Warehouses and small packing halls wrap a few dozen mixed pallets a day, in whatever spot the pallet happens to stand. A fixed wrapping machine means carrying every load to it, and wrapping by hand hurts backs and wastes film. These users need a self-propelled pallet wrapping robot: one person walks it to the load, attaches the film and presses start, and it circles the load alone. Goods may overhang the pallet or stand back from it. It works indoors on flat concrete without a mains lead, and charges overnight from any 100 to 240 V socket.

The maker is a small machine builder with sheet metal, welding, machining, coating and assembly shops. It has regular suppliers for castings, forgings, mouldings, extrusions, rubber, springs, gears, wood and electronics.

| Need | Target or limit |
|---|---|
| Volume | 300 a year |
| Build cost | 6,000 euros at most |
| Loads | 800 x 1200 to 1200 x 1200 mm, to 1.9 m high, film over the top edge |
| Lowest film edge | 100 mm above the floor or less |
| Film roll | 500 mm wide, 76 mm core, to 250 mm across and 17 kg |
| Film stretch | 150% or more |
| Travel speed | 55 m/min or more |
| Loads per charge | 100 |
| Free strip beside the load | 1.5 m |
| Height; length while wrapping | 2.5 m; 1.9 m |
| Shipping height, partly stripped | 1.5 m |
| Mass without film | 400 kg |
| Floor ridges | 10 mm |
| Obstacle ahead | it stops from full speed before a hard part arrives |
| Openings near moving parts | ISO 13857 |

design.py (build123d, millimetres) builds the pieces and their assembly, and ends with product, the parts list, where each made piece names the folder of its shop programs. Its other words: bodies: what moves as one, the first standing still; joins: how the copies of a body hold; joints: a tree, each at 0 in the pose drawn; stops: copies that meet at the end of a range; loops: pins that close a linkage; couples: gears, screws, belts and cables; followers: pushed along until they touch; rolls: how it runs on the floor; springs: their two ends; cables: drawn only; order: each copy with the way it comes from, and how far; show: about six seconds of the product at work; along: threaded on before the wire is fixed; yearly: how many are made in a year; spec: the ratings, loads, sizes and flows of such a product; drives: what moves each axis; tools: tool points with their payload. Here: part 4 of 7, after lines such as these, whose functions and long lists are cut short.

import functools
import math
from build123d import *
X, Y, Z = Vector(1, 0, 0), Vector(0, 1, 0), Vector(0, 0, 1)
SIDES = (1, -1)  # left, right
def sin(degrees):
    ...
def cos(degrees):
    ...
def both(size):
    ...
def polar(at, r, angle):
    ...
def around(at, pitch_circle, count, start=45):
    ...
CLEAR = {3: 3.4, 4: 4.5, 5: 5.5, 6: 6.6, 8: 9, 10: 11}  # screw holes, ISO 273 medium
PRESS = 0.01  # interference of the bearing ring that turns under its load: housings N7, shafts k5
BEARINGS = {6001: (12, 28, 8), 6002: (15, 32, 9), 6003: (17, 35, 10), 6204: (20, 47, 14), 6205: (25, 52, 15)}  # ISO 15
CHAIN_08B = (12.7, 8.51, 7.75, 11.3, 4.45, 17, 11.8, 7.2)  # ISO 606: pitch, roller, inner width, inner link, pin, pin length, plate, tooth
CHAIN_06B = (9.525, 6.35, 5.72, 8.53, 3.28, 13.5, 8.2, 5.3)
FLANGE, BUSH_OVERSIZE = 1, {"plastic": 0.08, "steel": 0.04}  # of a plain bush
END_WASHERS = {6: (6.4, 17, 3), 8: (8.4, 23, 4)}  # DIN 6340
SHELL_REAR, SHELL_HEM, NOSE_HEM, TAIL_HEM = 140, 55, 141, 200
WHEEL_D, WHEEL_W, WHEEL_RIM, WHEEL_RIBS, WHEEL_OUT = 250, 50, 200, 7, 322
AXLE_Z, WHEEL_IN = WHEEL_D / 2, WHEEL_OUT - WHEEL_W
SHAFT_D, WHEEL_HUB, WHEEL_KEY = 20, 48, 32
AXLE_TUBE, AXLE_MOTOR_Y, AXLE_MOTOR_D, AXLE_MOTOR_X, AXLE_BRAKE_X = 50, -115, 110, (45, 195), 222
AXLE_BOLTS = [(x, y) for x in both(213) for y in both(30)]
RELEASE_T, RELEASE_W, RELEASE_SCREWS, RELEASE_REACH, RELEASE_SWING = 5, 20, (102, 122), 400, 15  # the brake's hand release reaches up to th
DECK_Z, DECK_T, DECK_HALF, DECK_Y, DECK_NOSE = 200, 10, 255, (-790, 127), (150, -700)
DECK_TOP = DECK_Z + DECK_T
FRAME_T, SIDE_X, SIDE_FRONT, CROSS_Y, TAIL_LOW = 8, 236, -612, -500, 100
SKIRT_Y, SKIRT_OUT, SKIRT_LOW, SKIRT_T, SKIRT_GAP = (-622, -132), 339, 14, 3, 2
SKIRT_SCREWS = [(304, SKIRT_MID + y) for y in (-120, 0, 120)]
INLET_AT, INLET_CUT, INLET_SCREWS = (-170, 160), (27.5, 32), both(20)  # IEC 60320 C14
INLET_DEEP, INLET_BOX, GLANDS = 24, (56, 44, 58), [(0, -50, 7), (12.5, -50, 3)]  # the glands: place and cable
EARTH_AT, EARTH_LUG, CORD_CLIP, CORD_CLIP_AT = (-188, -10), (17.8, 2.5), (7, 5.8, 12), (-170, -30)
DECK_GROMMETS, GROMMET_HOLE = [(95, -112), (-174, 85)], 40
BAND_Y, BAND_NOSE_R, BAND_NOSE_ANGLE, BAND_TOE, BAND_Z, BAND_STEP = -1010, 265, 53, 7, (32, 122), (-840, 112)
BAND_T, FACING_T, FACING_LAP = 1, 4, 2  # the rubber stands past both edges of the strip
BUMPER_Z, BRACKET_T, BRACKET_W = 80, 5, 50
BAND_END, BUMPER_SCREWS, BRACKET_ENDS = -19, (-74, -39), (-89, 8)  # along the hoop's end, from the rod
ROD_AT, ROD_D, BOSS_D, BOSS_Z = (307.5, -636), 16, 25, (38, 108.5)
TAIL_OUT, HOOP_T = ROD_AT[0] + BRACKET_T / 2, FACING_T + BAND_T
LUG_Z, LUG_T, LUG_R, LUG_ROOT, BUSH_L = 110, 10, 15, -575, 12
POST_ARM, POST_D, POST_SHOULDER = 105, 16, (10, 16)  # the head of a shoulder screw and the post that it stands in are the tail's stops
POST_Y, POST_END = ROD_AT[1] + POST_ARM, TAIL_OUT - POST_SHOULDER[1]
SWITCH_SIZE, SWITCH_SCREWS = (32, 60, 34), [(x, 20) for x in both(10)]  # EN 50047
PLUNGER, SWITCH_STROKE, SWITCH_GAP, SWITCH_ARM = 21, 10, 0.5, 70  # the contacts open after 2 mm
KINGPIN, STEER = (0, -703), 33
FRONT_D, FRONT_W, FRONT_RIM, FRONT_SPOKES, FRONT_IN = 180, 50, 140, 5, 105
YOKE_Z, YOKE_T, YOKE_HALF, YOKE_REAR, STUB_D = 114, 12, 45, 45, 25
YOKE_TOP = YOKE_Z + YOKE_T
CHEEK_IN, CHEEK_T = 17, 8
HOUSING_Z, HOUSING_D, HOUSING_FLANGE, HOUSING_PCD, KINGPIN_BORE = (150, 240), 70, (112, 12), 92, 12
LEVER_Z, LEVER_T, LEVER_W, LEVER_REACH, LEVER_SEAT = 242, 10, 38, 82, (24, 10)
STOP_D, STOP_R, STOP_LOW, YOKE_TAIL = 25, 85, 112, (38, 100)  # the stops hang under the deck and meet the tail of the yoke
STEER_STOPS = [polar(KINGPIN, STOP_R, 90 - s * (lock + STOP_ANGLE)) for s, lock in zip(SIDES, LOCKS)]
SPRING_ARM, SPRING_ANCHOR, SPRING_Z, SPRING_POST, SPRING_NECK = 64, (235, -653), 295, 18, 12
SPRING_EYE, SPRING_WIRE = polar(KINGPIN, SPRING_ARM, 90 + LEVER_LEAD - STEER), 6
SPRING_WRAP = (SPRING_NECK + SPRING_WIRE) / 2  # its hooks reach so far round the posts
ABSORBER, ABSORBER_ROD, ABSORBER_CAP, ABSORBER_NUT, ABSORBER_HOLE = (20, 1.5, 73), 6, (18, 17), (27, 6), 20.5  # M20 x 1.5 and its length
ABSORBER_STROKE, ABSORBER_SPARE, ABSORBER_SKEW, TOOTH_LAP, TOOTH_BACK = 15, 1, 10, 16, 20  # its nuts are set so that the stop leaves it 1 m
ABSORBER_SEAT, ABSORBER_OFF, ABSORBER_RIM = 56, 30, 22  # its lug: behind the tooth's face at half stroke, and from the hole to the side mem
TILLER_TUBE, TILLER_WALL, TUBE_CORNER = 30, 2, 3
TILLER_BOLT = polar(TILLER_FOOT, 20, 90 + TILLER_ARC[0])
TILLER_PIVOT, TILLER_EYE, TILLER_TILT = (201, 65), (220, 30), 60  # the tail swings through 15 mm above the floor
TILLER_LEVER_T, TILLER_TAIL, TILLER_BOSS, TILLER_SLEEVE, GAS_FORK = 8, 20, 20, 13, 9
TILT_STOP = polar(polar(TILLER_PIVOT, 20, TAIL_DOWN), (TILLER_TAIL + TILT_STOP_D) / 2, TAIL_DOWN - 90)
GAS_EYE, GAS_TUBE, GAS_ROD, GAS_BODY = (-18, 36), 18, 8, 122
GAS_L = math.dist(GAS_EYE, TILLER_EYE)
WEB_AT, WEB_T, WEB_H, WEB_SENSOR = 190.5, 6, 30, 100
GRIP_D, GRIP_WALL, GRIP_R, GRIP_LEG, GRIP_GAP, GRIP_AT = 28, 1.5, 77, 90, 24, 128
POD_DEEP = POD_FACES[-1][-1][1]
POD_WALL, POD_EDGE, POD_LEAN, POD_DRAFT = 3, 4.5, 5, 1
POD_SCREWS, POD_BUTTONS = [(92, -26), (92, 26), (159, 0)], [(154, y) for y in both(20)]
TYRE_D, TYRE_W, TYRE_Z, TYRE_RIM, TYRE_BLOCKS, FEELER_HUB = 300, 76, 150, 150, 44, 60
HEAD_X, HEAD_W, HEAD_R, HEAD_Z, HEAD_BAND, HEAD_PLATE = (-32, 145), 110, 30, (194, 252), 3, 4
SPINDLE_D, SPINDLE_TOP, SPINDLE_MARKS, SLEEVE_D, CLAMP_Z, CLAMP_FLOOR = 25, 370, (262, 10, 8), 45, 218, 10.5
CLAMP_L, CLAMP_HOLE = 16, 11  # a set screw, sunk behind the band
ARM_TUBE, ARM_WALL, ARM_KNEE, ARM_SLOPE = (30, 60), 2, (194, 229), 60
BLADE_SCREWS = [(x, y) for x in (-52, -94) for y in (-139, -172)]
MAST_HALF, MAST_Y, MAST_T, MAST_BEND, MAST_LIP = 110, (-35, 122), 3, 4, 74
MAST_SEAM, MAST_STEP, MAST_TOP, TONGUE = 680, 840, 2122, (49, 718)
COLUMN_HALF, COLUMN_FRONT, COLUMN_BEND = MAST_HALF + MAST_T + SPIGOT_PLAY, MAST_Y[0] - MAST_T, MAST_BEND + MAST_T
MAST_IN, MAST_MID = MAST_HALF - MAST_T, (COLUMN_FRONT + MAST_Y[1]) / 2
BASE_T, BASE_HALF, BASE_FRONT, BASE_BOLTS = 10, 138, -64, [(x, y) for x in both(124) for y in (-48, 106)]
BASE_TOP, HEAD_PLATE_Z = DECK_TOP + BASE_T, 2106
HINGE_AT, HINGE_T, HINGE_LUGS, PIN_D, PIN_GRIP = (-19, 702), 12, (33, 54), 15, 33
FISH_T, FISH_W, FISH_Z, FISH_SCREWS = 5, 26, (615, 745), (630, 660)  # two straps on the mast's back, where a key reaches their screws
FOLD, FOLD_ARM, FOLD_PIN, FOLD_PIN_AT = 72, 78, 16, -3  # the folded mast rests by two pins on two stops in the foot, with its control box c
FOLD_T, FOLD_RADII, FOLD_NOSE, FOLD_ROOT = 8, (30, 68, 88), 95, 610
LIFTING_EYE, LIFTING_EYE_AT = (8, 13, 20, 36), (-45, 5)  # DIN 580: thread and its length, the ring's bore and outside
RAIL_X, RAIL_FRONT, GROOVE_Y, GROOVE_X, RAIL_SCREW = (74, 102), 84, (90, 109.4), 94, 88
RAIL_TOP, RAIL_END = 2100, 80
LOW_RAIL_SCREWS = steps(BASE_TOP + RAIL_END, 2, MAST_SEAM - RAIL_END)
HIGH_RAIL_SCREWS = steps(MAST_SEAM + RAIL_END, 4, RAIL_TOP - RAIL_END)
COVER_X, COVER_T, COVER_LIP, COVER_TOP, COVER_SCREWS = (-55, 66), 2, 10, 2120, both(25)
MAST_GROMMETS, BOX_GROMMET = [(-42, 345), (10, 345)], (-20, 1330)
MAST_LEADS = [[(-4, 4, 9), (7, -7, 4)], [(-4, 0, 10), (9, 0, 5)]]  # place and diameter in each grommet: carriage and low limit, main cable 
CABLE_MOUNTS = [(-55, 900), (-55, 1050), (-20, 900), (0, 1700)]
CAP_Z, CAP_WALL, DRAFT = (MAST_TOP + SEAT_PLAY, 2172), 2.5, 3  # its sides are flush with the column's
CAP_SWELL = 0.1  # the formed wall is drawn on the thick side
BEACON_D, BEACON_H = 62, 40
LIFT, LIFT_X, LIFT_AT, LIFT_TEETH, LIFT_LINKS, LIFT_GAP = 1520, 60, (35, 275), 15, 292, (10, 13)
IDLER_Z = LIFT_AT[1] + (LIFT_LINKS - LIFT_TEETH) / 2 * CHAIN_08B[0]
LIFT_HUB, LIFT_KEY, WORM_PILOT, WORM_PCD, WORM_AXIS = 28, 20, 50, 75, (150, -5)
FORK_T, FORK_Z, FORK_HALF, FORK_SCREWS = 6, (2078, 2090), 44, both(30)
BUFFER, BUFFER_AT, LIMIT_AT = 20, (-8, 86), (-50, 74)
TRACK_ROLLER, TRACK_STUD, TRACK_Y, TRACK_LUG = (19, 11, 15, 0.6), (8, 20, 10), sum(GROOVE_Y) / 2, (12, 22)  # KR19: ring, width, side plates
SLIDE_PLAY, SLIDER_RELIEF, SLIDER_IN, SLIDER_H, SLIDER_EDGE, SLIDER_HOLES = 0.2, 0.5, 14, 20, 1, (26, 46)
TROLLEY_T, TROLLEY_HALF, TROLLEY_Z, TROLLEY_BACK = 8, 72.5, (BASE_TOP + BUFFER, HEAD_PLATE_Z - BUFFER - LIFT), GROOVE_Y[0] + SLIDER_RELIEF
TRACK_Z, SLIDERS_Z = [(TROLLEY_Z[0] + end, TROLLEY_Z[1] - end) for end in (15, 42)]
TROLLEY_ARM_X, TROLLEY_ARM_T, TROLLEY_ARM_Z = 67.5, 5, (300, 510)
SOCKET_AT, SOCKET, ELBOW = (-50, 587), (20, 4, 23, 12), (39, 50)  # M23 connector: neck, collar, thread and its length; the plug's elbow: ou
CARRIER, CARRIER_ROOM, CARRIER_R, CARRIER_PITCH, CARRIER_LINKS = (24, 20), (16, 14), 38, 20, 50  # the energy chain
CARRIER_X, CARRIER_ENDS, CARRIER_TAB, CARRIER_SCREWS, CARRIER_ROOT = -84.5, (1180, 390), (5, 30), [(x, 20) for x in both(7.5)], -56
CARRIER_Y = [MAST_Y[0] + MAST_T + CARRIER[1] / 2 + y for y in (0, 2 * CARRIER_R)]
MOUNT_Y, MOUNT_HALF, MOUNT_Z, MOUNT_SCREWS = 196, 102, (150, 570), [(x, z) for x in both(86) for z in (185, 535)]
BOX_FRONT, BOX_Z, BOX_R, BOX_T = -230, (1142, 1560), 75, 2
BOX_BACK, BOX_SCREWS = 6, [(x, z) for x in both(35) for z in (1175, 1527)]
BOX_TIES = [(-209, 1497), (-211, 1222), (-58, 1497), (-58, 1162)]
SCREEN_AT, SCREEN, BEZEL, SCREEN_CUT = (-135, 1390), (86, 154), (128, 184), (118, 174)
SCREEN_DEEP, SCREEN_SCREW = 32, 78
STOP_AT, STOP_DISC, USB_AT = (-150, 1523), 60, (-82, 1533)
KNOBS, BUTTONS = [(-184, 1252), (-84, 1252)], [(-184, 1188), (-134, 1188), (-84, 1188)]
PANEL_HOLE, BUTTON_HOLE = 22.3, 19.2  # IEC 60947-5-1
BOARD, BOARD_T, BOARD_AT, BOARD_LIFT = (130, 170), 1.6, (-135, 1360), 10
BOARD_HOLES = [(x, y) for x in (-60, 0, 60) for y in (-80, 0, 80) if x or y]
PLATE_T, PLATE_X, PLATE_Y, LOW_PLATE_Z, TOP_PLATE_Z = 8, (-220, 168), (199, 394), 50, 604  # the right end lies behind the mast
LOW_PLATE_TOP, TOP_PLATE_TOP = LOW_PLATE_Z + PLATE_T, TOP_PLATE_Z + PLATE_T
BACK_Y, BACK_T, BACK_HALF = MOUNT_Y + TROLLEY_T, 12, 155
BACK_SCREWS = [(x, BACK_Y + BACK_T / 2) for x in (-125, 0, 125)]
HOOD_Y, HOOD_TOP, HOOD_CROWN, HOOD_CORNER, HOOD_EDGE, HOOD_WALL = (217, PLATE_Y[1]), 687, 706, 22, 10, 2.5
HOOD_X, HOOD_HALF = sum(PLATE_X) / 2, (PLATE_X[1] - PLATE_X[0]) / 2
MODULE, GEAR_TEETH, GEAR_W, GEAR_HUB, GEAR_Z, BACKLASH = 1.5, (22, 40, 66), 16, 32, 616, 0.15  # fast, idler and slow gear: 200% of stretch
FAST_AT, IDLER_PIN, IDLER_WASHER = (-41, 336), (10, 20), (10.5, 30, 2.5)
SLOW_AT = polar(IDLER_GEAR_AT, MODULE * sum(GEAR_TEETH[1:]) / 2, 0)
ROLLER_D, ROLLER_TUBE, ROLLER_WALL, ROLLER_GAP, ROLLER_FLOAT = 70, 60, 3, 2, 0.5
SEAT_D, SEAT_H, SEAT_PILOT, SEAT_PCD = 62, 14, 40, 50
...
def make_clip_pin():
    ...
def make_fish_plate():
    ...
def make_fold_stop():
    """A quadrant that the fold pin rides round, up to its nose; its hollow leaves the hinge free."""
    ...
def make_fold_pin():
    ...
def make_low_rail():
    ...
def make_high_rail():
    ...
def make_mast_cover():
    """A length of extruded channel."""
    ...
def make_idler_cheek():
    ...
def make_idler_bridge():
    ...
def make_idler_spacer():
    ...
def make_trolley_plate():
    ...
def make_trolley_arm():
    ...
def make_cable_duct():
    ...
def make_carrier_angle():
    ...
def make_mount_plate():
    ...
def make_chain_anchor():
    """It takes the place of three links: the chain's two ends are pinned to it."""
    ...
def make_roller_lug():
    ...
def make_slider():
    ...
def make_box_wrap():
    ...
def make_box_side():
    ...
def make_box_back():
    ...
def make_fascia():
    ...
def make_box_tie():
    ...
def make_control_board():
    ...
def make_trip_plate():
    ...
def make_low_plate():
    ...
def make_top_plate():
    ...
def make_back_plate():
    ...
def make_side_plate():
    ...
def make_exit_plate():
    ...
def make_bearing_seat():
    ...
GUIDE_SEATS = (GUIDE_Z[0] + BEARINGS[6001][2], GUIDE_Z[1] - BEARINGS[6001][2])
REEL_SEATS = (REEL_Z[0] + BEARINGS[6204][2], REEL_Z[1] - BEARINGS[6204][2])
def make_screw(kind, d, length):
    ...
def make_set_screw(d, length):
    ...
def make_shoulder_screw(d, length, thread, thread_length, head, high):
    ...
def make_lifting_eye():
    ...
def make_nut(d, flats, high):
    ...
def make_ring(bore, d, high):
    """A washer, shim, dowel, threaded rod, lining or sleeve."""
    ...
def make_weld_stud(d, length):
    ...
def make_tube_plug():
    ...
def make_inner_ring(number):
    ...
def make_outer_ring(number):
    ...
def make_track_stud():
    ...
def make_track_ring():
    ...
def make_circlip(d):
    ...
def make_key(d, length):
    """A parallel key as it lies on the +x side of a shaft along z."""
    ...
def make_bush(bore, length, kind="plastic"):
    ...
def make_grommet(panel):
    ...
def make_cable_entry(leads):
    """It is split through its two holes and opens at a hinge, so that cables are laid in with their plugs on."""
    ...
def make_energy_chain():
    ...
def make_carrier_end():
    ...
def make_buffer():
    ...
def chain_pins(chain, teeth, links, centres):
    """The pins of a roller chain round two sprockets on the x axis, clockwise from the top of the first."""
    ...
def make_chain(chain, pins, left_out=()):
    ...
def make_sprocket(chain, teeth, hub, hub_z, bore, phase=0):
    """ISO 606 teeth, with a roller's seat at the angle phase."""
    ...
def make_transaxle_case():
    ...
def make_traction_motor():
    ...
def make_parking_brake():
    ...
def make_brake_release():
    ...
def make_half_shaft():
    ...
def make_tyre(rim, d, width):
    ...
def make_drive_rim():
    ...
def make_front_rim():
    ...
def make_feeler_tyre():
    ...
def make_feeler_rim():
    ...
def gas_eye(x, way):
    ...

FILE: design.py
def make_gas_tube():
    with BuildPart() as tube:
        bosses([(16, 0, 0)], X, GAS_TUBE, GAS_BODY + 4)
        gas_eye(0, 1)
        bores([(30, 0, 0)], X, GAS_ROD + 0.06, GAS_BODY)
    return tube.part


def make_gas_rod():
    with BuildPart() as rod:
        bosses([(GAS_BODY - 22, 0, 0)], X, GAS_ROD, GAS_L - GAS_BODY + 10)
        gas_eye(GAS_L, -1)
    return rod.part


def make_absorber_body():
    d, pitch, length = ABSORBER
    with BuildPart() as body:
        ring(0, d, 0, length, 0.6 * pitch)
        bores([(0, 0, 0)], Z, ABSORBER_ROD + 0.06, 12 + ABSORBER_STROKE)
    return body.part


def make_absorber_plunger():
    (d, high), r = ABSORBER_CAP, ABSORBER_ROD / 2
    face = -ABSORBER_STROKE - high
    with BuildPart() as plunger:
        turn([(0, face), (d / 2, face, 1), (d / 2, -ABSORBER_STROKE), (r, -ABSORBER_STROKE), (r, 10), (0, 10)])
    return plunger.part


@functools.cache
def make_limit_switch():
    width, length, high = SWITCH_SIZE
    with BuildPart() as switch:
        block(both(width / 2), (0, length), both(high / 2), r=3)
        bores([(0, 0, 0)], Y, 8.1, 12 + SWITCH_STROKE)
        bores([(*p, -high) for p in SWITCH_SCREWS], Z, CLEAR[4], 2 * high)
    return switch.part


@functools.cache
def make_sensor(reach=SENSOR_REACH):
    with BuildPart() as sensor:
        ring(0, 12, -reach, SENSOR_TAIL, 0.5)
        hexagon(17, 0, 4)
    return sensor.part


def make_lift_gearbox():
    wall, worm = MAST_HALF - LIFT_X, (WORM_AXIS[1] - LIFT_AT[0], WORM_AXIS[0] - LIFT_X + 2)
    with BuildPart() as gearbox:
        block(both(50), (-53, 55), (wall, wall + 78), r=12)
        bosses([(worm[0], -40, worm[1])], Y, 62, 105)
        bosses([(0, 0, wall)], -Z, WORM_PILOT, MAST_T)
        bores([(0, 0, 0)], Z, 25.1, wall + 52)
        bores([(*p, wall) for p in around((0, 0), WORM_PCD, 4)], Z, 6, 12)
    return gearbox.part


def make_lift_motor():
    with BuildPart() as motor:
        turn([(0, 0), (40, 0, -2), (40, 150, -2), (36, 150), (36, 182, -3), (26, 182), (26, 208, -3), (0, 208)])  # the brake and the encoder sit on its tail
    return motor.part


def make_lift_shaft():
    end, shoulder = 1 - CHAIN_08B[7] / 2, LIFT_HUB - CHAIN_08B[7] / 2
    with BuildPart() as shaft:
        turn([(0, end), (SHAFT_D / 2, end, -1), (SHAFT_D / 2, shoulder), (12.5, shoulder), (12.5, MAST_HALF - LIFT_X + 50), (0, MAST_HALF - LIFT_X + 50)])
        key_seat(SHAFT_D, (end + shoulder) / 2, LIFT_KEY)
        bores([(0, 0, end)], Z, 8, 22)
    return shaft.part


def make_feed_motor():
    r = FEED_MOTOR_D / 2
    with BuildPart() as motor:
        turn([(0, -FEED_MOTOR_L), (r, -FEED_MOTOR_L, -4), (r, -62), (r - 2, -62), (r - 2, -58), (r, -58), (r, 0, -1), (SEAT_PILOT / 2, 0), (SEAT_PILOT / 2, 3), (9.05, 3), (9.05, -32), (0, -32)])
        bores([(*p, 0) for p in around((0, 0), FEED_MOTOR_PCD, 4)], -Z, 5, 11)
    return motor.part


def make_feed_shaft():
    shoulder, top = GEAR_Z + GEAR_W - TOP_PLATE_Z, JOURNAL_TOP - 1 - TOP_PLATE_Z
    with BuildPart() as shaft:
        turn([(0, -30), (9, -30), (9, shoulder), (JOURNAL_D / 2, shoulder), (JOURNAL_D / 2, top, -0.5), (0, top)])
        key_seat(JOURNAL_D, (shoulder + top) / 2, MOTOR_KEY)
        bores([(0, 0, top)], -Z, 6, 16)
    return shaft.part


@functools.cache
def make_battery():
    width, length, high = BATTERY
    with BuildPart() as battery:
        block(both(width / 2 - 2), both(length / 2 - 2), (0, high - 25), r=6)
        block(both(width / 2), both(length / 2), (high - 25, high), r=8)
        bosses([(TERMINAL[0], y, high) for y in both(TERMINAL[1])], Z, 20, TERMINAL[2])
    return battery.part


@functools.cache
def make_terminal_boot():
    top = TERMINAL[2]
    with BuildPart() as boot:
        turn([(9.6, 0), (12.5, 0), (12.5, top + 4, 3), (4.2, top + 4), (4.2, top), (9.6, top)])
    return boot.part


def make_unit(size, fins=0, terminals=0):
    """A case with two fixing ears, cooling fins and two rows of terminal screws."""
    width, high, deep = size
    with BuildPart() as unit:
        block(both(width / 2 + 2 * EAR), both(min(high / 2, 14)), (0, EAR_T), r=4)
        block(both(width / 2), both(high / 2), (0, deep), r=3)
        holes(CLEAR[4], ears(size))
        for k in range(fins):
            x = width * ((k + 0.5) / fins - 0.5)
            block((x - 2, x + 2), both(high / 2 - 16), (deep - 6, deep), Mode.SUBTRACT)
        if terminals:
            bores([(width * ((k + 0.5) / terminals - 0.5), y, deep) for k in range(terminals) for y in both(high / 2 - TERMINAL_EDGE)], -Z, 6, 3)
    return unit.part


def make_terminal_strip():
    """The cables' plugs stand in its upper row; the lower row takes the feeds, and the bridges and wires that link the poles."""
    width, high, deep = size = UNITS["Terminal strip"][1]
    with BuildPart() as strip:
        add(make_unit(size))
        for name, poles in STRIP_PLUGS.items():
            block([width / 2 - plug_middle(name) + x for x in both(poles * POLE / 2 - 0.5)], (1, high / 2 - 1), (deep, deep + PLUG_H))
        bores([((k + 0.5) * POLE - width / 2, TERMINAL_EDGE - high / 2, deep) for k in range(POLES)], -Z, 3.5, 3)
    return strip.part


def make_inlet():
    with BuildPart() as inlet:
        extrude(outline(symmetric([(15.5, -18, 2), (25, -3, 4), (25, 3, 4), (15.5, 18, 2)])), 3)
        block(*[both(size / 2 - 0.2) for size in INLET_CUT], (-INLET_DEEP, 3), r=2)
        block(both(12), (-3, 13), (-14, 3), Mode.SUBTRACT, 2)
        block(both(12), (-14, -6), (2, 3), Mode.SUBTRACT)  # the fuse's drawer
        for x, y in ((-7, 3), (0, 7), (7, 3)):
            block((x - 1, x + 1), (y - 2, y + 2), (-14, -1))
        holes(CLEAR[3], [(x, 0) for x in INLET_SCREWS])
    return inlet.part


def make_inlet_box():
    """It shuts the inlet's terminals in, behind the tail plate; the cord and the earth wire leave through glands."""
    width, high, deep = INLET_BOX
    with BuildPart() as box:
        block(both(width / 2), both(high / 2), (-FRAME_T - deep, -FRAME_T), r=4)
        block(both(15.5), both(high / 2 - 3), (3 - FRAME_T - deep, -FRAME_T), Mode.SUBTRACT, 2)
        bores([(x, 0, -FRAME_T) for x in INLET_SCREWS], -Z, 3, 12)
        for x, z, d in GLANDS:
            bosses([(x, high / 2, z)], Y, d + 7, 12)
            bores([(x, high / 2 - 3, z)], Y, d, 15)
    return box.part


def make_inlet_cap():
    with BuildPart() as lid:
        block(both(12.2), (-3.2, 13.2), (-3, 3), r=2.2)
        block(both(10.8), (-1.8, 11.8), (-3, 3), Mode.SUBTRACT, 1)
        block(both(14.5), (-5, 16), (3, 5), r=3)
    return lid.part


def make_earth_lug():
    length, r = EARTH_LUG
    with BuildPart() as lug:
        ring(5.3, 9.5, 0, 0.8)
        block((4, 8), both(1.7), (0, 0.8))
        bosses([(7.3, 0, r)], X, 2 * r - 0.1, length - 7.3)
    return lug.part


def make_cord_clip():
    d, r, screw = CORD_CLIP
    with BuildPart() as clip:
        block((0, screw + 6), both(6), (0, 1.8))
        bosses([(0, -7, r + 0.05)], Y, 2 * r - 0.1, 14)
        bores([(0, -7, r)], Y, d, 14)
        holes(5.3, [(screw, 0)])
    return clip.part


def make_photocell():
    (x, low), (_, high) = PHOTOCELL_SCREWS
    with BuildPart() as cell:
        block((x - 18, x + 10), (low - 8, high + 8), (0, 18), r=2)
        bosses([(x - 18, z, 9) for z in (low + 5, high - 5)], -X, 11, 1.5)
        holes(CLEAR[4], PHOTOCELL_SCREWS)
    return cell.part


def make_door_catch():
    with BuildPart() as catch:
        block([CATCH_X + x for x in both(CATCH[0] / 2)], (CATCH_Y - CATCH[1], CATCH_Y), (0, CATCH[1]), r=2)
        holes(CLEAR[4], CATCH_SCREWS)
    return catch.part


@functools.cache
def make_latch_body():
    d, pitch, length = LATCH_THREAD
    with BuildPart() as body:
        turn([(0, -length), (d / 2, -length, -0.6 * pitch), (d / 2, 0), (0, 0)])
        hexagon(14, 0, 7)
        bores([(0, 0, -length)], Z, LATCH_PIN + 0.06, 2 * length)
    return body.part


@functools.cache
def make_latch_pin():
    r, tip = LATCH_PIN / 2, -LATCH_THREAD[2] - LATCH_TRAVEL
    with BuildPart() as pin:
        turn([(0, tip), (r, tip, -0.5), (r, 7.3), (7.7, 7.3), (8.5, 15, "arc"), (12.5, 22), (8, 29.5, "arc"), (0, 31.3)])
    return pin.part


def make_carriage_plug():
    _, collar, thread, length = SOCKET
    out, down = ELBOW
    with BuildPart() as plug:
        turn([(thread / 2, collar + 2), (13.5, collar + 2, -1), (13.5, collar + length + 8, -1), (11, collar + length + 8), (11, out + 11, 4), (0, out + 11), (0, collar + length), (thread / 2, collar + length)])
        bosses([(0, 0, out)], -Y, 20, down - 12)
        bosses([(0, 0, out)], -Y, 17, down)  # the gland grips the cable
    return plug.part


def make_beacon():
    r = BEACON_D / 2
    ribs = [p for k in range(4) for z in [7 + 7 * k] for p in ((r - 1, z), (r - 2.2, z + 3.5))]
    with BuildPart() as beacon:
        turn([(0, -16), (10, -16), (10, 0), (r, 0), (r, 5), *ribs, (r - 1, BEACON_H - 5), (r - 1, BEACON_H, 4), (0, BEACON_H)])
    return beacon.part


def make_screen_case():
    with BuildPart() as case:
        block(both(BEZEL[0] / 2), both(BEZEL[1] / 2), (0, 2), r=4)
        block(both(SCREEN_CUT[0] / 2 - 0.5), both(SCREEN_CUT[1] / 2 - 0.5), (-SCREEN_DEEP, 0), r=2)
        block(both(SCREEN[0] / 2), both(SCREEN[1] / 2), (1, 2), Mode.SUBTRACT)
        bores([(0, y, -SCREEN_DEEP) for y in both(SCREEN_SCREW)], Z, 4, 9)
    return case.part


def make_screen_clamp():
    edge = SCREEN_CUT[1] / 2
    with BuildPart() as clamp:
        block(both(15), (edge + 1, edge + 7), (-SCREEN_DEEP, -BOX_T))
        block(both(15), (SCREEN_SCREW - 7, edge + 7), (-SCREEN_DEEP - 4, -SCREEN_DEEP))
        bores([(0, SCREEN_SCREW, -SCREEN_DEEP)], -Z, CLEAR[4], 4)
    return clamp.part


def make_block(size, bore=0):
    """A pane or a contact block."""
    with BuildPart() as plain:
        block(both(size[0] / 2), both(size[1] / 2), (0, size[2]))
        if bore:
            bores([(0, 0, 0)], Z, bore, 12)
    return plain.part


@functools.cache
def make_panel_part(neck, deep, *head):
    """A button, knob or socket: its threaded neck, and the corners of its head."""
    with BuildPart() as part:
        turn([(0, -deep), (neck / 2, -deep), (neck / 2, 0), *head, (0, head[-1][1])])
    return part.part


def make_cable_mount():
    with BuildPart() as mount:
        block(both(14), both(14), (0, 3), r=3)
        bosses([(0, -3, 10)], Y, 16, 6)
        bores([(0, -3, 10)], Y, 12.4, 6)
    return mount.part


def rolled(side, z):
    """Leaves a left piece where it is, or rolls it over about the centre line at height z to serve on the right."""
    return Pos() if side > 0 else Pos(0, 0, 2 * z) * Rot(0, 180, 0)


def swung(side, y):
    """Leaves a left piece where it is, or swings it about the upright through y to serve on the right."""
    return Pos() if side > 0 else Pos(0, 2 * y, 0) * Rot(0, 0, 180)


def up(points, z):
    return [Pos(*p, z) for p in points]


def down(points, z):
    return [Pos(*p, z) * Rot(0, 180, 0) for p in points]


def cap(d, length):
    return make_screw("ISO4762", d, length)


def button(d, length):
    return make_screw("ISO7380", d, length)


LIFT_PINS = chain_pins(CHAIN_08B, (LIFT_TEETH, LIFT_TEETH), LIFT_LINKS, IDLER_Z - LIFT_AT[1])
FEED_PINS = chain_pins(CHAIN_06B, FEED_TEETH, FEED_LINKS, FEED_CENTRES)
FEED_Z = JOURNAL_TOP - CHAIN_06B[7] / 2
FEED_PHASES = [FEED_ANGLE + math.degrees(math.atan2(y, x - at)) for (x, y), at in ((FEED_PINS[0], 0), (FEED_PINS[FEED_LINKS // 2 - 4], FEED_CENTRES))]
FEED_HUB = (GEAR_Z + GEAR_W - FEED_Z, 0)
ROLLERS, GUIDES = (FAST_AT, SLOW_AT), (*GUIDES_AT, DANCER_AT, DANCER_END)
IDLER_GEAR_Z = TOP_PLATE_TOP + IDLER_WASHER[2] + FLANGE
BUMPER_RODS, BUMPER_POSTS = [Pos(s * ROD_AT[0], ROD_AT[1]) for s in SIDES], [aim((0, POST_Y, BUMPER_Z), X * s) for s in SIDES]
BUMPER_COILS, BUMPER_TAILS = [p * Pos(0, 0, SIDE_X + FRAME_T) for p in BUMPER_POSTS], [along(x) for x in (TAIL_OUT - BRACKET_T, -TAIL_OUT)]
BRACKET_HOLES = [end * aim((0, y, BUMPER_Z), X * -s) for s, end in zip(SIDES, HOOP_ENDS) for y in BUMPER_SCREWS]
FRONT_BEARINGS = [p * Pos(0, 0, z) for p in STUBS for z in (FRONT_IN, FRONT_IN + FRONT_W - BEARINGS[6204][2])]
KINGPIN_BEARINGS = [YOKE * Pos(0, 0, z) for z in (HOUSING_Z[0], HOUSING_Z[1] - BEARINGS[6205][2])]
FEELER_BEARINGS = [FEELER * Pos(0, 0, TYRE_Z + z) for z in (-FEELER_HUB / 2, FEELER_HUB / 2 - BEARINGS[6204][2])]
ROLLER_BEARINGS = [Pos(*p, z) for p in ROLLERS for z in (LOW_PLATE_TOP + SEAT_H - BEARINGS[6003][2], TOP_PLATE_Z - SEAT_H - ROLLER_FLOAT)]
GUIDE_BEARINGS = [Pos(*p, z) for p in GUIDES for z in (GUIDE_Z[0], GUIDE_SEATS[1])]
REEL_BEARINGS = [Pos(*REEL_AT, z) for z in (REEL_Z[0], REEL_SEATS[1])]
SEAT_SCREWS = [p for at in ROLLERS for p in around(at, SEAT_PCD, 3, 90)]
CAP, HOOD = Pos(0, MAST_MID, CAP_Z[0]), Pos(HOOD_X, sum(HOOD_Y) / 2, TOP_PLATE_TOP)
POD_SWITCHES = [HANDLE * aim((*p, -POD_DEEP), -Z, X) for p in POD_BUTTONS]
GROMMETS = [aim((x, y + MAST_T, z), -Y, X) for (x, z), y in zip([*MAST_GROMMETS, BOX_GROMMET], (MAST_Y[0], MAST_Y[0], COLUMN_FRONT))]
CLIP_PLACES = [aim((x, COLUMN_FRONT + MAST_T, z), Y, X) for x, z in CABLE_MOUNTS]
CARRIER_HEADS = [aim((CARRIER_X + x, y, end + z), -Y) for y, end in zip((COLUMN_FRONT, CARRIER_Y[1] + CARRIER[1] / 2 - CARRIER_TAB[0]), CARRIER_ENDS) for x, z in CARRIER_SCREWS]
GRIPS = [HANDLE * aim((GRIP_AT - GRIP_R, s * TILLER_TUBE / 2, 0), Z * s, X) for s in SIDES]
BATTERIES = [Pos(0, BATTERY_Y, DECK_TOP + TRAY_T) * swung(s, 0) * Pos((BATTERY[0] + BATTERY_GAP) / 2, 0) for s in SIDES]
INLET, EARTH = aim((INLET_AT[0], DECK_Y[1] + FRAME_T, INLET_AT[1]), Y, -X), aim((*EARTH_AT, DECK_TOP), Z, Y)
SLIDER_SCREWS = [aim((s * x, GROOVE_Y[1] - SLIDER_RELIEF, z), Y) for s in SIDES for z in SLIDERS_Z for x in SLIDER_HOLES]
TRACKS = [aim((s * TROLLEY_HALF, TRACK_Y, z), X * s, Y) for s in SIDES for z in TRACK_Z]
CHEEK_OUT, BRAKE_Z, END_WASHER = CHEEK_IN + CHEEK_T, REEL_Z[1] + BRAKE_T, END_WASHERS[8][2]


def sideways(at, z, way=-1):
    """A place on the tiller's or the yoke's flank, z to the right of the middle, that faces left or right."""
    return AHEAD * aim((*at, z), Z * way, X)


def hooked(a, b, z, wrap):
    """The place of a spring that lies level from a to b, with its hooks round two upright posts."""
    way = (Vector(*b) - Vector(*a)).normalized()
    return aim(Vector(*a, z) - way * wrap, way, way.cross(Z))

STEER_COIL, DANCER_COIL = hooked(SPRING_EYE, SPRING_ANCHOR, SPRING_Z, SPRING_WRAP), hooked(DANCER_HOOK, DANCER_ANCHOR, HOOK_Z, HOOK_WRAP)

if __name__ == "__main__":
    assembly = Compound(children=[
        Pos(0, 0, DECK_Z) * make_deck(),  # Deck-1
        *[along(x) * make_side_member() for x in (SIDE_X, -SIDE_X - FRAME_T)],  # Side member
        across(CROSS_Y) * make_cross_member(),  # Cross member-1
        across(DECK_Y[1] + FRAME_T) * make_tail_plate(),  # Tail plate-1
        *[rolled(s, SHELL_HEM + FRAME_T / 2) * Pos(0, 0, SHELL_HEM) * make_sill() for s in SIDES],  # Sill
        *[rolled(s, LUG_Z + LUG_T / 2) * Pos(0, 0, LUG_Z) * make_rod_lug() for s in SIDES],  # Rod lug
        *[p * make_bumper_rod() for p in BUMPER_RODS],  # Bumper rod
        *[p * make_bumper_post() for p in BUMPER_POSTS],  # Bumper post
        *[p * make_steering_stop() for p in up(STEER_STOPS, STOP_LOW)],  # Steering stop
        ABSORBER_AXIS * Pos(0, 0, ABSORBER_SEAT) * make_absorber_lug(),  # Absorber lug-1
        Pos(*SPRING_ANCHOR, SPRING_Z) * make_anchor_post(),  # Anchor post-1
        Pos() * make_skirt(),  # Skirt-1
        Pos() * make_right_skirt(),  # Right skirt-1
        *[p * button(6, 10) for p in down([(s * x, y) for s in SIDES for x, y in SKIRT_SCREWS], SHELL_HEM - SKIRT_T)],  # Skirt screw
        *[p * make_grommet(DECK_T) for p in up(DECK_GROMMETS, DECK_Z)],  # Deck grommet

        Pos(0, 0, AXLE_Z) * make_transaxle_case(),  # Transaxle case-1
        BRAKE_AXIS * make_traction_motor(),  # Traction motor-1
        BRAKE_AXIS * make_parking_brake(),  # Parking brake-1
        BRAKE_AXIS * Pos(0, 0, AXLE_BRAKE_X) * make_brake_release(),  # Brake release-1
        BRAKE_AXIS * Pos(0, 0, AXLE_BRAKE_X + RELEASE_T) * make_release_lever(),  # Release lever-1
        *[BRAKE_AXIS * Pos(0, r, AXLE_BRAKE_X + 2 * RELEASE_T) * cap(5, 10) for r in RELEASE_SCREWS],  # Release screw
        along(RELEASE_SWITCH.position.X - SWITCH_SIZE[2] / 2 - FRAME_T) * make_switch_post(),  # Switch post-1
        RELEASE_SWITCH * make_limit_switch(),  # Release switch-1
        RELEASE_SWITCH * aim((0, -PLUNGER, 0), Y) * make_ring(0, 8, PLUNGER + 12),  # Release plunger-1
        *[RELEASE_SWITCH * Pos(*at, SWITCH_SIZE[2] / 2) * cap(4, 40) for at in SWITCH_SCREWS],  # Release switch screw
        *[p * make_half_shaft() for p in HALF_SHAFTS],  # Half shaft
        *[p * cap(10, 30) for p in up(AXLE_BOLTS, DECK_TOP)],  # Axle bolt
        *[p * Pos(0, 0, WHEEL_IN + WHEEL_HUB / 2) * make_key(SHAFT_D, WHEEL_KEY) for p in HALF_SHAFTS],  # Wheel key
        *[p * Pos(0, 0, WHEEL_IN) * make_drive_rim() for p in HALF_SHAFTS],  # Drive rim
        *[p * Pos(0, 0, WHEEL_IN) * make_tyre(WHEEL_RIM, WHEEL_D, WHEEL_W) for p in HALF_SHAFTS],  # Drive tyre
        *[p * Pos(0, 0, WHEEL_IN + WHEEL_HUB) * make_ring(*END_WASHERS[8]) for p in HALF_SHAFTS],  # Wheel washer
        *[p * Pos(0, 0, WHEEL_IN + WHEEL_HUB + END_WASHER) * make_screw("ISO4017", 8, 20) for p in HALF_SHAFTS],  # Wheel bolt

        Pos(0, BAND_Y) * make_bumper_band(),  # Bumper band-1
        Pos(0, BAND_Y) * make_bumper_facing(),  # Bumper facing-1
        *[p * aim((0, 0, -BAND_T), -Z) * button(6, 16) for p in BRACKET_HOLES],  # Bumper screw
        *[p * Pos(0, 0, BRACKET_T) * make_ring(6.4, 12, 1.6) for p in BRACKET_HOLES],  # Bumper washer
        *[p * Pos(0, 0, BRACKET_T + 1.6) * make_nut(6, 10, 7) for p in BRACKET_HOLES],  # Bumper nut
        *[p * along(x) * make_bumper_bracket() for p, x in zip(HOOP_ENDS, (-BRACKET_T, 0))],  # Bumper bracket
        *[p * make_bumper_tail() for p in BUMPER_TAILS],  # Bumper tail
        *[p * make_bumper_boss() for p in BUMPER_RODS],  # Bumper boss
        *[p * aim((0, 0, z), Z * way) * make_bush(ROD_D, BUSH_L) for p in BUMPER_RODS for z, way in zip(BOSS_Z, (-1, 1))],  # Rod bush
        *[p * aim((0, 0, BOSS_Z[0] - FLANGE), -Z) * make_ring(8.4, 24, 2) for p in BUMPER_RODS],  # Rod washer
        *[p * aim((0, 0, BOSS_Z[0] - FLANGE - 2), -Z) * make_screw("ISO4017", 8, 20) for p in BUMPER_RODS],  # Rod bolt
        *[p * make_bumper_spring() for p in BUMPER_COILS],  # Bumper spring
        *[p * Pos(0, 0, POST_END) * make_shoulder_screw(*POST_SHOULDER, 8, 13, 16, 7) for p in BUMPER_POSTS],  # Stop screw
        *[p * make_limit_switch() for p in SWITCHES],  # Bumper switch
        *[p * aim((0, -PLUNGER, 0), Y) * make_ring(0, 8, PLUNGER + 12) for p in SWITCHES],  # Switch plunger
        *[p * Pos(*at, SWITCH_SIZE[2] / 2) * cap(4, 40) for p in SWITCHES for at in SWITCH_SCREWS],  # Switch screw

        Pos(*KINGPIN) * make_kingpin_housing(),  # Kingpin housing-1
        *[p * cap(8, 20) for p in up(around(KINGPIN, HOUSING_PCD, 4), DECK_TOP)],  # Housing screw
        *[p * make_outer_ring(6205) for p in KINGPIN_BEARINGS],  # Kingpin outer ring
        *[p * make_inner_ring(6205) for p in KINGPIN_BEARINGS],  # Kingpin inner ring
        YOKE * Pos(0, 0, HOUSING_Z[0] + BEARINGS[6205][2]) * make_kingpin_spacer(),  # Kingpin spacer-1
        YOKE * make_kingpin(),  # Kingpin-1
        YOKE * Pos(0, 0, HOUSING_Z[1]) * make_ring(25, 35, 2),  # Kingpin shim-1
        YOKE * Pos(0, 0, LEVER_Z) * make_steering_lever(),  # Steering lever-1
        Pos(*SPRING_EYE, SPRING_Z) * make_lever_post(),  # Lever post-1
        YOKE * Pos(0, 0, LEVER_Z + LEVER_T) * make_nut(20, 30, 20),  # Kingpin nut-1
        STEER_COIL * make_steering_spring(),  # Steering spring-1
        ABSORBER_NOSE * make_absorber_body(),  # Absorber body-1
        ABSORBER_NOSE * make_absorber_plunger(),  # Absorber plunger-1
        *[ABSORBER_AXIS * Pos(0, 0, ABSORBER_SEAT + z) * make_nut(ABSORBER[0], *ABSORBER_NUT) for z in (-ABSORBER_NUT[1], LUG_T)],  # Absorber nut
        YOKE * Pos(0, 0, YOKE_Z) * make_yoke_plate(),  # Yoke plate-1
        *[AHEAD * Pos(0, 0, z) * make_yoke_cheek() for z in (-CHEEK_OUT, CHEEK_IN)],  # Yoke cheek
        YOKE * across(-WEB_AT) * make_sensor_web(),  # Sensor web-1
        AHEAD * Pos(*TILT_STOP) * make_tilt_stop(),  # Tilt stop-1
        *[p * make_stub_axle() for p in STUBS],  # Stub axle
        *[p * make_inner_ring(6204) for p in FRONT_BEARINGS],  # Front inner ring
        *[p * make_outer_ring(6204) for p in FRONT_BEARINGS],  # Front outer ring
        *[p * Pos(0, 0, FRONT_IN) * make_front_spacer() for p in STUBS],  # Front spacer
        *[p * Pos(0, 0, FRONT_IN) * make_front_rim() for p in STUBS],  # Front rim
        *[p * Pos(0, 0, FRONT_IN) * make_tyre(FRONT_RIM, FRONT_D, FRONT_W) for p in STUBS],  # Front tyre
        *[p * Pos(0, 0, FRONT_IN + FRONT_W) * make_circlip(20) for p in STUBS],  # Front circlip
        *[p * make_sensor_angle() for p in SENSOR_ANGLES],  # Sensor angle
        *[p * Pos(*at, ANGLE_T) * button(5, 10) for p in SENSOR_ANGLES + HOOD_ANGLES for at in ANGLE_SCREWS],  # Angle screw
        SENSORS[0] * make_sensor(),  # Corner sensor-1
        SENSORS[3] * make_sensor(),  # Tiller sensor-1

        *[AHEAD * Pos(0, 0, z) * make_tiller_lever() for z in (-GAS_FORK / 2 - TILLER_LEVER_T, GAS_FORK / 2)],  # Tiller lever
        AHEAD * Pos(*TILLER_PIVOT) * make_tiller_boss(),  # Tiller boss-1
        AHEAD * Pos(*TILLER_BOLT) * make_tiller_sleeve(),  # Tiller sleeve-1
        *[sideways(TILLER_PIVOT, s * (CHEEK_IN - FLANGE - 0.2), s) * make_bush(12, 12, "steel") for s in SIDES],  # Tiller bush
        sideways(TILLER_PIVOT, CHEEK_OUT) * make_shoulder_screw(12, 2 * CHEEK_OUT, 10, 16, 18, 8),  # Pivot screw-1
        sideways(TILLER_PIVOT, CHEEK_OUT, 1) * make_nut(10, 16, 11.4),  # Pivot nut-1
        GAS * make_gas_tube(),  # Gas spring tube-1
        GAS * make_gas_rod(),  # Gas spring rod-1
        *[sideways(GAS_EYE, s * GAS_FORK / 2, s) * make_eye_spacer() for s in SIDES],  # Eye spacer
        sideways(GAS_EYE, CHEEK_OUT) * make_shoulder_screw(8, 2 * CHEEK_OUT, 6, 11, 13, 5.5),  # Rear eye screw-1
        sideways(TILLER_EYE, GAS_FORK / 2 + TILLER_LEVER_T) * make_shoulder_screw(8, GAS_FORK + 2 * TILLER_LEVER_T, 6, 11, 13, 5.5),  # Front eye screw-1
        *[sideways(at, z, 1) * make_nut(6, 10, 7) for at, z in ((GAS_EYE, CHEEK_OUT), (TILLER_EYE, GAS_FORK / 2 + TILLER_LEVER_T))],  # Eye nut
        AHEAD * make_tiller_tube(),  # Tiller tube-1
        *[sideways(TILLER_BOLT, s * TILLER_TUBE / 2, s) * make_ring(8.4, 24, 2) for s in SIDES],  # Tiller washer
        sideways(TILLER_BOLT, -TILLER_TUBE / 2 - 2) * button(8, 45),  # Tiller bolt-1
        sideways(TILLER_BOLT, TILLER_TUBE / 2 + 2, 1) * make_nut(8, 13, 9.2),  # Tiller nut-1
        *[p * make_grip() for p in GRIPS],  # Grip
        *[p * aim((-GRIP_R, GRIP_GAP, 0), -Y) * make_tube_plug() for p in GRIPS],  # Grip plug
        HANDLE * make_pod_top(),  # Pod top-1
        HANDLE * make_pod_bottom(),  # Pod bottom-1
        *[HANDLE * p * make_screw("TAPPING", 3.5, 13) for p in down(POD_SCREWS, -POD_WALL)],  # Pod screw
        *[p * make_panel_part(19, 30, (11, 0), (11, 2, -1)) for p in POD_SWITCHES],  # Travel button
        *[p * Pos(0, 0, -POD_WALL - 3) * make_nut(19, 22, 3) for p in POD_SWITCHES],  # Travel button nut

        YOKE * Pos(0, 0, YOKE_TOP) * make_feeler_blade(),  # Feeler blade-1
        *[YOKE * p * cap(8, 25) for p in down(BLADE_SCREWS, YOKE_Z)],  # Blade screw
        FEELER * aim((ARM_KNEE[0], 0, ARM_KNEE[1]), (cos(ARM_SLOPE), 0, -sin(ARM_SLOPE)), (sin(ARM_SLOPE), 0, cos(ARM_SLOPE))) * make_feeler_strut(),  # Feeler strut-1
        FEELER * aim((HEAD_X[1], 0, ARM_KNEE[1]), X, Z) * make_feeler_neck(),  # Feeler neck-1
        FEELER * make_head_band(),  # Head band-1
        *[FEELER * Pos(0, 0, z) * make_head_plate() for z in (HEAD_Z[0], HEAD_Z[1] - HEAD_PLATE)],  # Head plate
        CLAMP * make_spindle_sleeve(),  # Spindle sleeve-1
        CLAMP * aim((CLAMP_FLOOR + CLAMP_L, 0, CLAMP_Z), X) * make_set_screw(10, CLAMP_L),  # Clamp screw-1
        CLAMP * make_feeler_spindle(),  # Feeler spindle-1
        *[p * make_inner_ring(6204) for p in FEELER_BEARINGS],  # Feeler inner ring
        *[p * make_outer_ring(6204) for p in FEELER_BEARINGS],  # Feeler outer ring
        FEELER * Pos(0, 0, TYRE_Z - FEELER_HUB / 2) * make_feeler_spacer(),  # Feeler spacer-1
        FEELER * Pos(0, 0, TYRE_Z) * make_feeler_rim(),  # Feeler rim-1
        FEELER * Pos(0, 0, TYRE_Z) * make_feeler_tyre(),  # Feeler tyre-1
        FEELER * aim((0, 0, TYRE_Z - FEELER_HUB / 2), -Z) * make_circlip(20),  # Feeler circlip-1

        Pos(0, 0, DECK_TOP) * make_mast_base(),  # Mast base-1
        *[p * cap(10, 20) for p in up(BASE_BOLTS, BASE_TOP)],  # Mast bolt
        Pos() * make_mast_foot(),  # Mast foot-1
        Pos() * make_mast_neck(),  # Mast neck-1
        Pos() * make_mast(),  # Mast-1
        Pos(0, 0, HEAD_PLATE_Z) * make_mast_head(),  # Mast head-1
        *[along(s * (x + HINGE_T / 2) - HINGE_T / 2) * make_hinge_lug() for x in HINGE_LUGS for s in SIDES],  # Hinge lug
        *[p * make_clip_pin() for p in PINS],  # Clip pin
        *[p * aim((0, 0, s * PIN_GRIP / 2), Z * s) * make_circlip(PIN_D) for p in PINS for s in SIDES],  # Pin circlip
        *[Pos(s * RAIL_SCREW, 0) * across(MAST_Y[1] + FISH_T) * make_fish_plate() for s in SIDES],  # Fish plate
        *[aim((s * RAIL_SCREW, MAST_Y[1] + FISH_T, z), Y) * button(6, 16) for s in SIDES for z in FISH_SCREWS],  # Fish screw
        *[along(x) * make_fold_stop() for x in (MAST_IN - FOLD_T, -MAST_IN)],  # Fold stop
        *[aim((s * MAST_IN, *polar(HINGE_AT, FOLD_ARM, FOLD_PIN_AT)), X * -s) * make_fold_pin() for s in SIDES],  # Fold pin
        aim((*LIFTING_EYE_AT, HEAD_PLATE_Z + BASE_T), Z, Y) * make_lifting_eye(),  # Lifting eye-1
        *[Pos(0, 0, (BASE_TOP + MAST_SEAM) / 2) * rolled(s, 0) * make_low_rail() for s in SIDES],  # Low rail
        *[Pos(0, 0, (MAST_SEAM + RAIL_TOP) / 2) * rolled(s, 0) * make_high_rail() for s in SIDES],  # High rail
        *[aim((s * RAIL_SCREW, MAST_Y[1], z), Y) * button(5, 10) for s in SIDES for z in LOW_RAIL_SCREWS],  # Low rail screw
        *[aim((s * RAIL_SCREW, MAST_Y[1], z), Y) * button(5, 10) for s in SIDES for z in HIGH_RAIL_SCREWS],  # High rail screw
        *[aim((*BUFFER_AT, z), Z * way) * make_buffer() for z, way in ((BASE_TOP, 1), (HEAD_PLATE_Z, -1))],  # Buffer
        *[p * make_sensor() for p in SENSORS[1:3]],  # Limit sensor
        GROMMETS[0] * make_cable_entry(MAST_LEADS[0]),  # Carriage grommet-1
        GROMMETS[1] * make_cable_entry(MAST_LEADS[1]),  # Main grommet-1
        GROMMETS[2] * make_grommet(MAST_T),  # Mast grommet-1
        *[p * make_cable_mount() for p in CLIP_PLACES],  # Cable mount
        Pos() * make_mast_cover(),  # Mast cover-1
        *[aim((x, MAST_Y[1] + COVER_T, z + BASE_T / 2), Y) * button(5, 10) for x in COVER_SCREWS for z in (DECK_TOP, HEAD_PLATE_Z)],  # Cover screw
        CAP * make_mast_cap(),  # Mast cap-1
        *[CAP * aim(at, -out, out.cross(Z)) * make_cap_lug() for at, out in CAP_LUGS],  # Cap lug
        *[CAP * aim(*seat) * button(5, 10) for seat in CAP_SEATS],  # Cap screw
        Pos(0, MAST_MID, CAP_Z[1] + CAP_SWELL) * make_beacon(),  # Beacon-1
        Pos(0, MAST_MID, CAP_Z[1] - CAP_WALL - 6) * make_nut(20, 26, 6),  # Beacon nut-1

        LIFT_SHAFT * make_lift_gearbox(),  # Lift gearbox-1
        Pos(WORM_AXIS[0] + 2, WORM_AXIS[1], LIFT_AT[1] + 65) * make_lift_motor(),  # Lift motor-1
        LIFT_SHAFT * make_lift_shaft(),  # Lift shaft-1
        *[aim((MAST_IN, *p), -X) * cap(6, 12) for p in around(LIFT_AT, WORM_PCD, 4)],  # Gearbox screw
        LIFT_SHAFT * Pos(0, 0, (LIFT_HUB + 1 - CHAIN_08B[7]) / 2) * make_key(SHAFT_D, LIFT_KEY),  # Lift key-1
        LIFT_SHAFT * make_sprocket(CHAIN_08B, LIFT_TEETH, 45, (0, LIFT_HUB - CHAIN_08B[7] / 2), SHAFT_D),  # Lift sprocket-1
        LIFT_SHAFT * aim((0, 0, -CHAIN_08B[7] / 2), -Z) * make_ring(*END_WASHERS[8]),  # Lift washer-1
        LIFT_SHAFT * aim((0, 0, -CHAIN_08B[7] / 2 - END_WASHER), -Z) * make_screw("ISO4017", 8, 20),  # Lift bolt-1
        aim((LIFT_X, *LIFT_AT), -X, Z) * make_chain(CHAIN_08B, LIFT_PINS, range(*LIFT_GAP)),  # Lift chain-1
        IDLER * make_sprocket(CHAIN_08B, LIFT_TEETH, 42, both(BEARINGS[6002][2] / 2), BEARINGS[6002][1] - PRESS),  # Idler sprocket-1
        IDLER * Pos(0, 0, -BEARINGS[6002][2] / 2) * make_outer_ring(6002),  # Idler outer ring-1
        IDLER * Pos(0, 0, -BEARINGS[6002][2] / 2) * make_inner_ring(6002),  # Idler inner ring-1
        *[IDLER * aim((0, 0, s * BEARINGS[6002][2] / 2), Z * s) * make_idler_spacer() for s in SIDES],  # Idler spacer
        *[Pos(0, LIFT_AT[0], IDLER_Z) * along(LIFT_X + x) * make_idler_cheek() for x in (PIN_GRIP / 2 - FORK_T, -PIN_GRIP / 2)],  # Idler cheek
        Pos(LIFT_X, LIFT_AT[0], FORK_Z[0]) * make_idler_bridge(),  # Idler bridge-1
        *[Pos(LIFT_X, LIFT_AT[0] + y, HEAD_PLATE_Z + BASE_T) * make_screw("ISO4017", 8, 40) for y in FORK_SCREWS],  # Tension screw
        Pos(LIFT_X, LIFT_AT[0], FORK_Z[1] + 30) * make_screw("ISO4017", 8, 30),  # Jack screw-1
        across(TROLLEY_BACK) * make_trolley_plate(),  # Trolley plate-1
        *[along(x) * make_trolley_arm() for x in (TROLLEY_ARM_X, -TROLLEY_ARM_X - TROLLEY_ARM_T)],  # Trolley arm
        across(BACK_Y) * make_mount_plate(),  # Mount plate-1
        along(LIFT_X - DECK_T / 2) * make_chain_anchor(),  # Chain anchor-1
        Pos() * make_cable_duct(),  # Cable duct-1
        Pos() * make_carrier_angle(),  # Carrier angle-1
        Pos(CARRIER_X, 0) * make_energy_chain(),  # Energy chain-1
        Pos(CARRIER_X, 0) * make_carrier_end(),  # Carrier end-1
        *[p * button(3, 8) for p in CARRIER_HEADS],  # Carrier screw
        *[p * Pos(0, 0, -TRACK_LUG[0]) * make_roller_lug() for p in TRACKS],  # Roller lug
        *[p * make_track_stud() for p in TRACKS],  # Track roller stud
        *[p * make_track_ring() for p in TRACKS],  # Track roller
        *[p * aim((0, 0, -TRACK_LUG[0]), -Z) * make_nut(8, 13, 6.8) for p in TRACKS],  # Track roller nut

        *[Pos(0, 0, z) * rolled(s, 0) * across(GROOVE_Y[1] - SLIDER_RELIEF) * make_slider() for s in SIDES for z in SLIDERS_Z],  # Slider
        *[p * make_ring(6.4, 18, 1.6) for p in SLIDER_SCREWS],  # Slider washer
        *[p * Pos(0, 0, 1.6) * cap(6, 30) for p in SLIDER_SCREWS],  # Slider screw

        Pos() * make_box_wrap(),  # Box wrap-1
        along(-MAST_HALF) * make_box_side(),  # Box side-1
        across(COLUMN_FRONT) * make_box_back(),  # Box back-1
        *[aim((x, COLUMN_FRONT + MAST_T, z), Y) * button(6, 10) for x, z in BOX_SCREWS],  # Box screw
        *[BOARD_PLACE * Pos(*p, -BOARD_LIFT - BOX_T) * make_ring(3, 4.2, BOARD_LIFT + BOX_T) for p in BOARD_HOLES],  # Standoff
        BOARD_PLACE * make_control_board(),  # Control board-1
        *[BOARD_PLACE * p * button(3, 8) for p in up(BOARD_HOLES, BOARD_T)],  # Board screw
        along(MAST_HALF - BOX_T) * make_fascia(),  # Fascia-1
        *[aim((MAST_HALF - BOX_T, *p), -X) * make_weld_stud(5, 10) for p in BOX_TIES],  # Fascia stud
        *[aim((BOX_T - MAST_HALF, *p), X, Z) * make_box_tie() for p in BOX_TIES],  # Box tie
        *[aim((-MAST_HALF, *p), -X) * button(5, 10) for p in BOX_TIES],  # Tie screw
        fascia(SCREEN_AT) * make_screen_case(),  # Screen case-1
        fascia(SCREEN_AT, -1) * make_block((*SCREEN, 1)),  # Screen glass-1
        *[fascia(SCREEN_AT) * swung(s, 0) * make_screen_clamp() for s in SIDES],  # Screen clamp
        *[fascia(SCREEN_AT) * p * cap(4, 10) for p in down([(0, y) for y in both(SCREEN_SCREW)], -SCREEN_DEEP - 4)],  # Screen screw
        fascia(STOP_AT) * make_ring(PANEL_HOLE, STOP_DISC, 1),  # Stop disc-1
        fascia(STOP_AT, -1) * make_panel_part(22, 15, (14.75, 0), (14.75, 11, -1), (8, 11), (8, 19)),  # Stop collar-1
        fascia(STOP_AT, -21) * make_panel_part(16, 1, (18, 0), (20, 12, 3), (12, 17.5, "arc"), (1, 19)),  # Stop head-1
        fascia(STOP_AT, BOX_T) * Rot(0, 180, 0) * make_block((36, 30, 47), 22),  # Stop contacts-1
        *[fascia(p) * make_panel_part(22, 30, (14.5, 0), (14.5, 7, -1.5), (11, 7), (10, 24, -1)) for p in KNOBS],  # Knob
        *[fascia(p, -24) * make_ring(0, 16, 2) for p in KNOBS],  # Knob cap
        *[fascia(p, BOX_T + 5) * make_nut(22, 27, 5) for p in KNOBS],  # Knob nut
        *[fascia(p) * make_panel_part(19, 30, (11, 0), (11, 2, -1)) for p in BUTTONS],  # Cycle button
        *[fascia(p, BOX_T + 3) * make_nut(19, 22, 3) for p in BUTTONS],  # Cycle button nut
        fascia(USB_AT) * make_panel_part(19, 24, (11.5, 0), (11.5, 5, 1.5)),  # USB socket-1
        fascia(USB_AT, BOX_T + 3) * make_nut(19, 22, 3),  # USB nut-1

        Pos(0, 0, LOW_PLATE_Z) * make_low_plate(),  # Low plate-1
        across(BACK_Y + BACK_T) * make_back_plate(),  # Back plate-1
        Pos(0, 0, TOP_PLATE_Z) * make_top_plate(),  # Top plate-1
        *[p * button(6, 20) for p in down(BACK_SCREWS, LOW_PLATE_Z)],  # Low plate screw
        *[p * button(6, 20) for p in up(BACK_SCREWS, TOP_PLATE_TOP)],  # Top plate screw
        along(GUARD_X[0]) * make_side_plate(),  # Side plate-1
        along(GUARD_X[1]) * make_exit_plate(),  # Exit plate-1
        *[p * button(5, 16) for p in down(sum(GUARD_SCREWS, []), LOW_PLATE_Z) + up(sum(GUARD_SCREWS, []), TOP_PLATE_TOP)],  # Side plate screw
        Pos(0, 0, TRIP_Z - TRIP_T) * make_trip_plate(),  # Trip plate-1
        *[p * make_weld_stud(*TRIP_STUD) for p in up(HANGERS, TRIP_Z)],  # Trip stud
        *[p * make_nut(5, 8, 6.2) for p in up(HANGERS, LOW_PLATE_TOP)],  # Trip nut
        *[p * make_limit_switch() for p in TRIP_SWITCHES],  # Trip switch
        *[p * aim((0, -PLUNGER, 0), Y) * make_ring(0, 8, PLUNGER + 12) for p in TRIP_SWITCHES],  # Trip plunger
        *[p * Pos(*at, SWITCH_SIZE[2] / 2) * cap(4, 40) for p in TRIP_SWITCHES for at in SWITCH_SCREWS],  # Trip switch screw
        *[aim((x, MOUNT_Y, z), -Y) * make_screw("ISO4017", 8, 20) for x, z in MOUNT_SCREWS],  # Carriage bolt
        *[p * make_bearing_seat() for p in up(ROLLERS, LOW_PLATE_TOP) + down(ROLLERS, TOP_PLATE_Z)],  # Bearing seat
        *[p * button(5, 16) for p in down(SEAT_SCREWS, LOW_PLATE_Z)],  # Low seat screw
        *[p * button(5, 16) for p in up(SEAT_SCREWS, TOP_PLATE_TOP)],  # Top seat screw
        *[p * make_outer_ring(6003) for p in ROLLER_BEARINGS],  # Roller outer ring
        *[p * make_inner_ring(6003) for p in ROLLER_BEARINGS],  # Roller inner ring
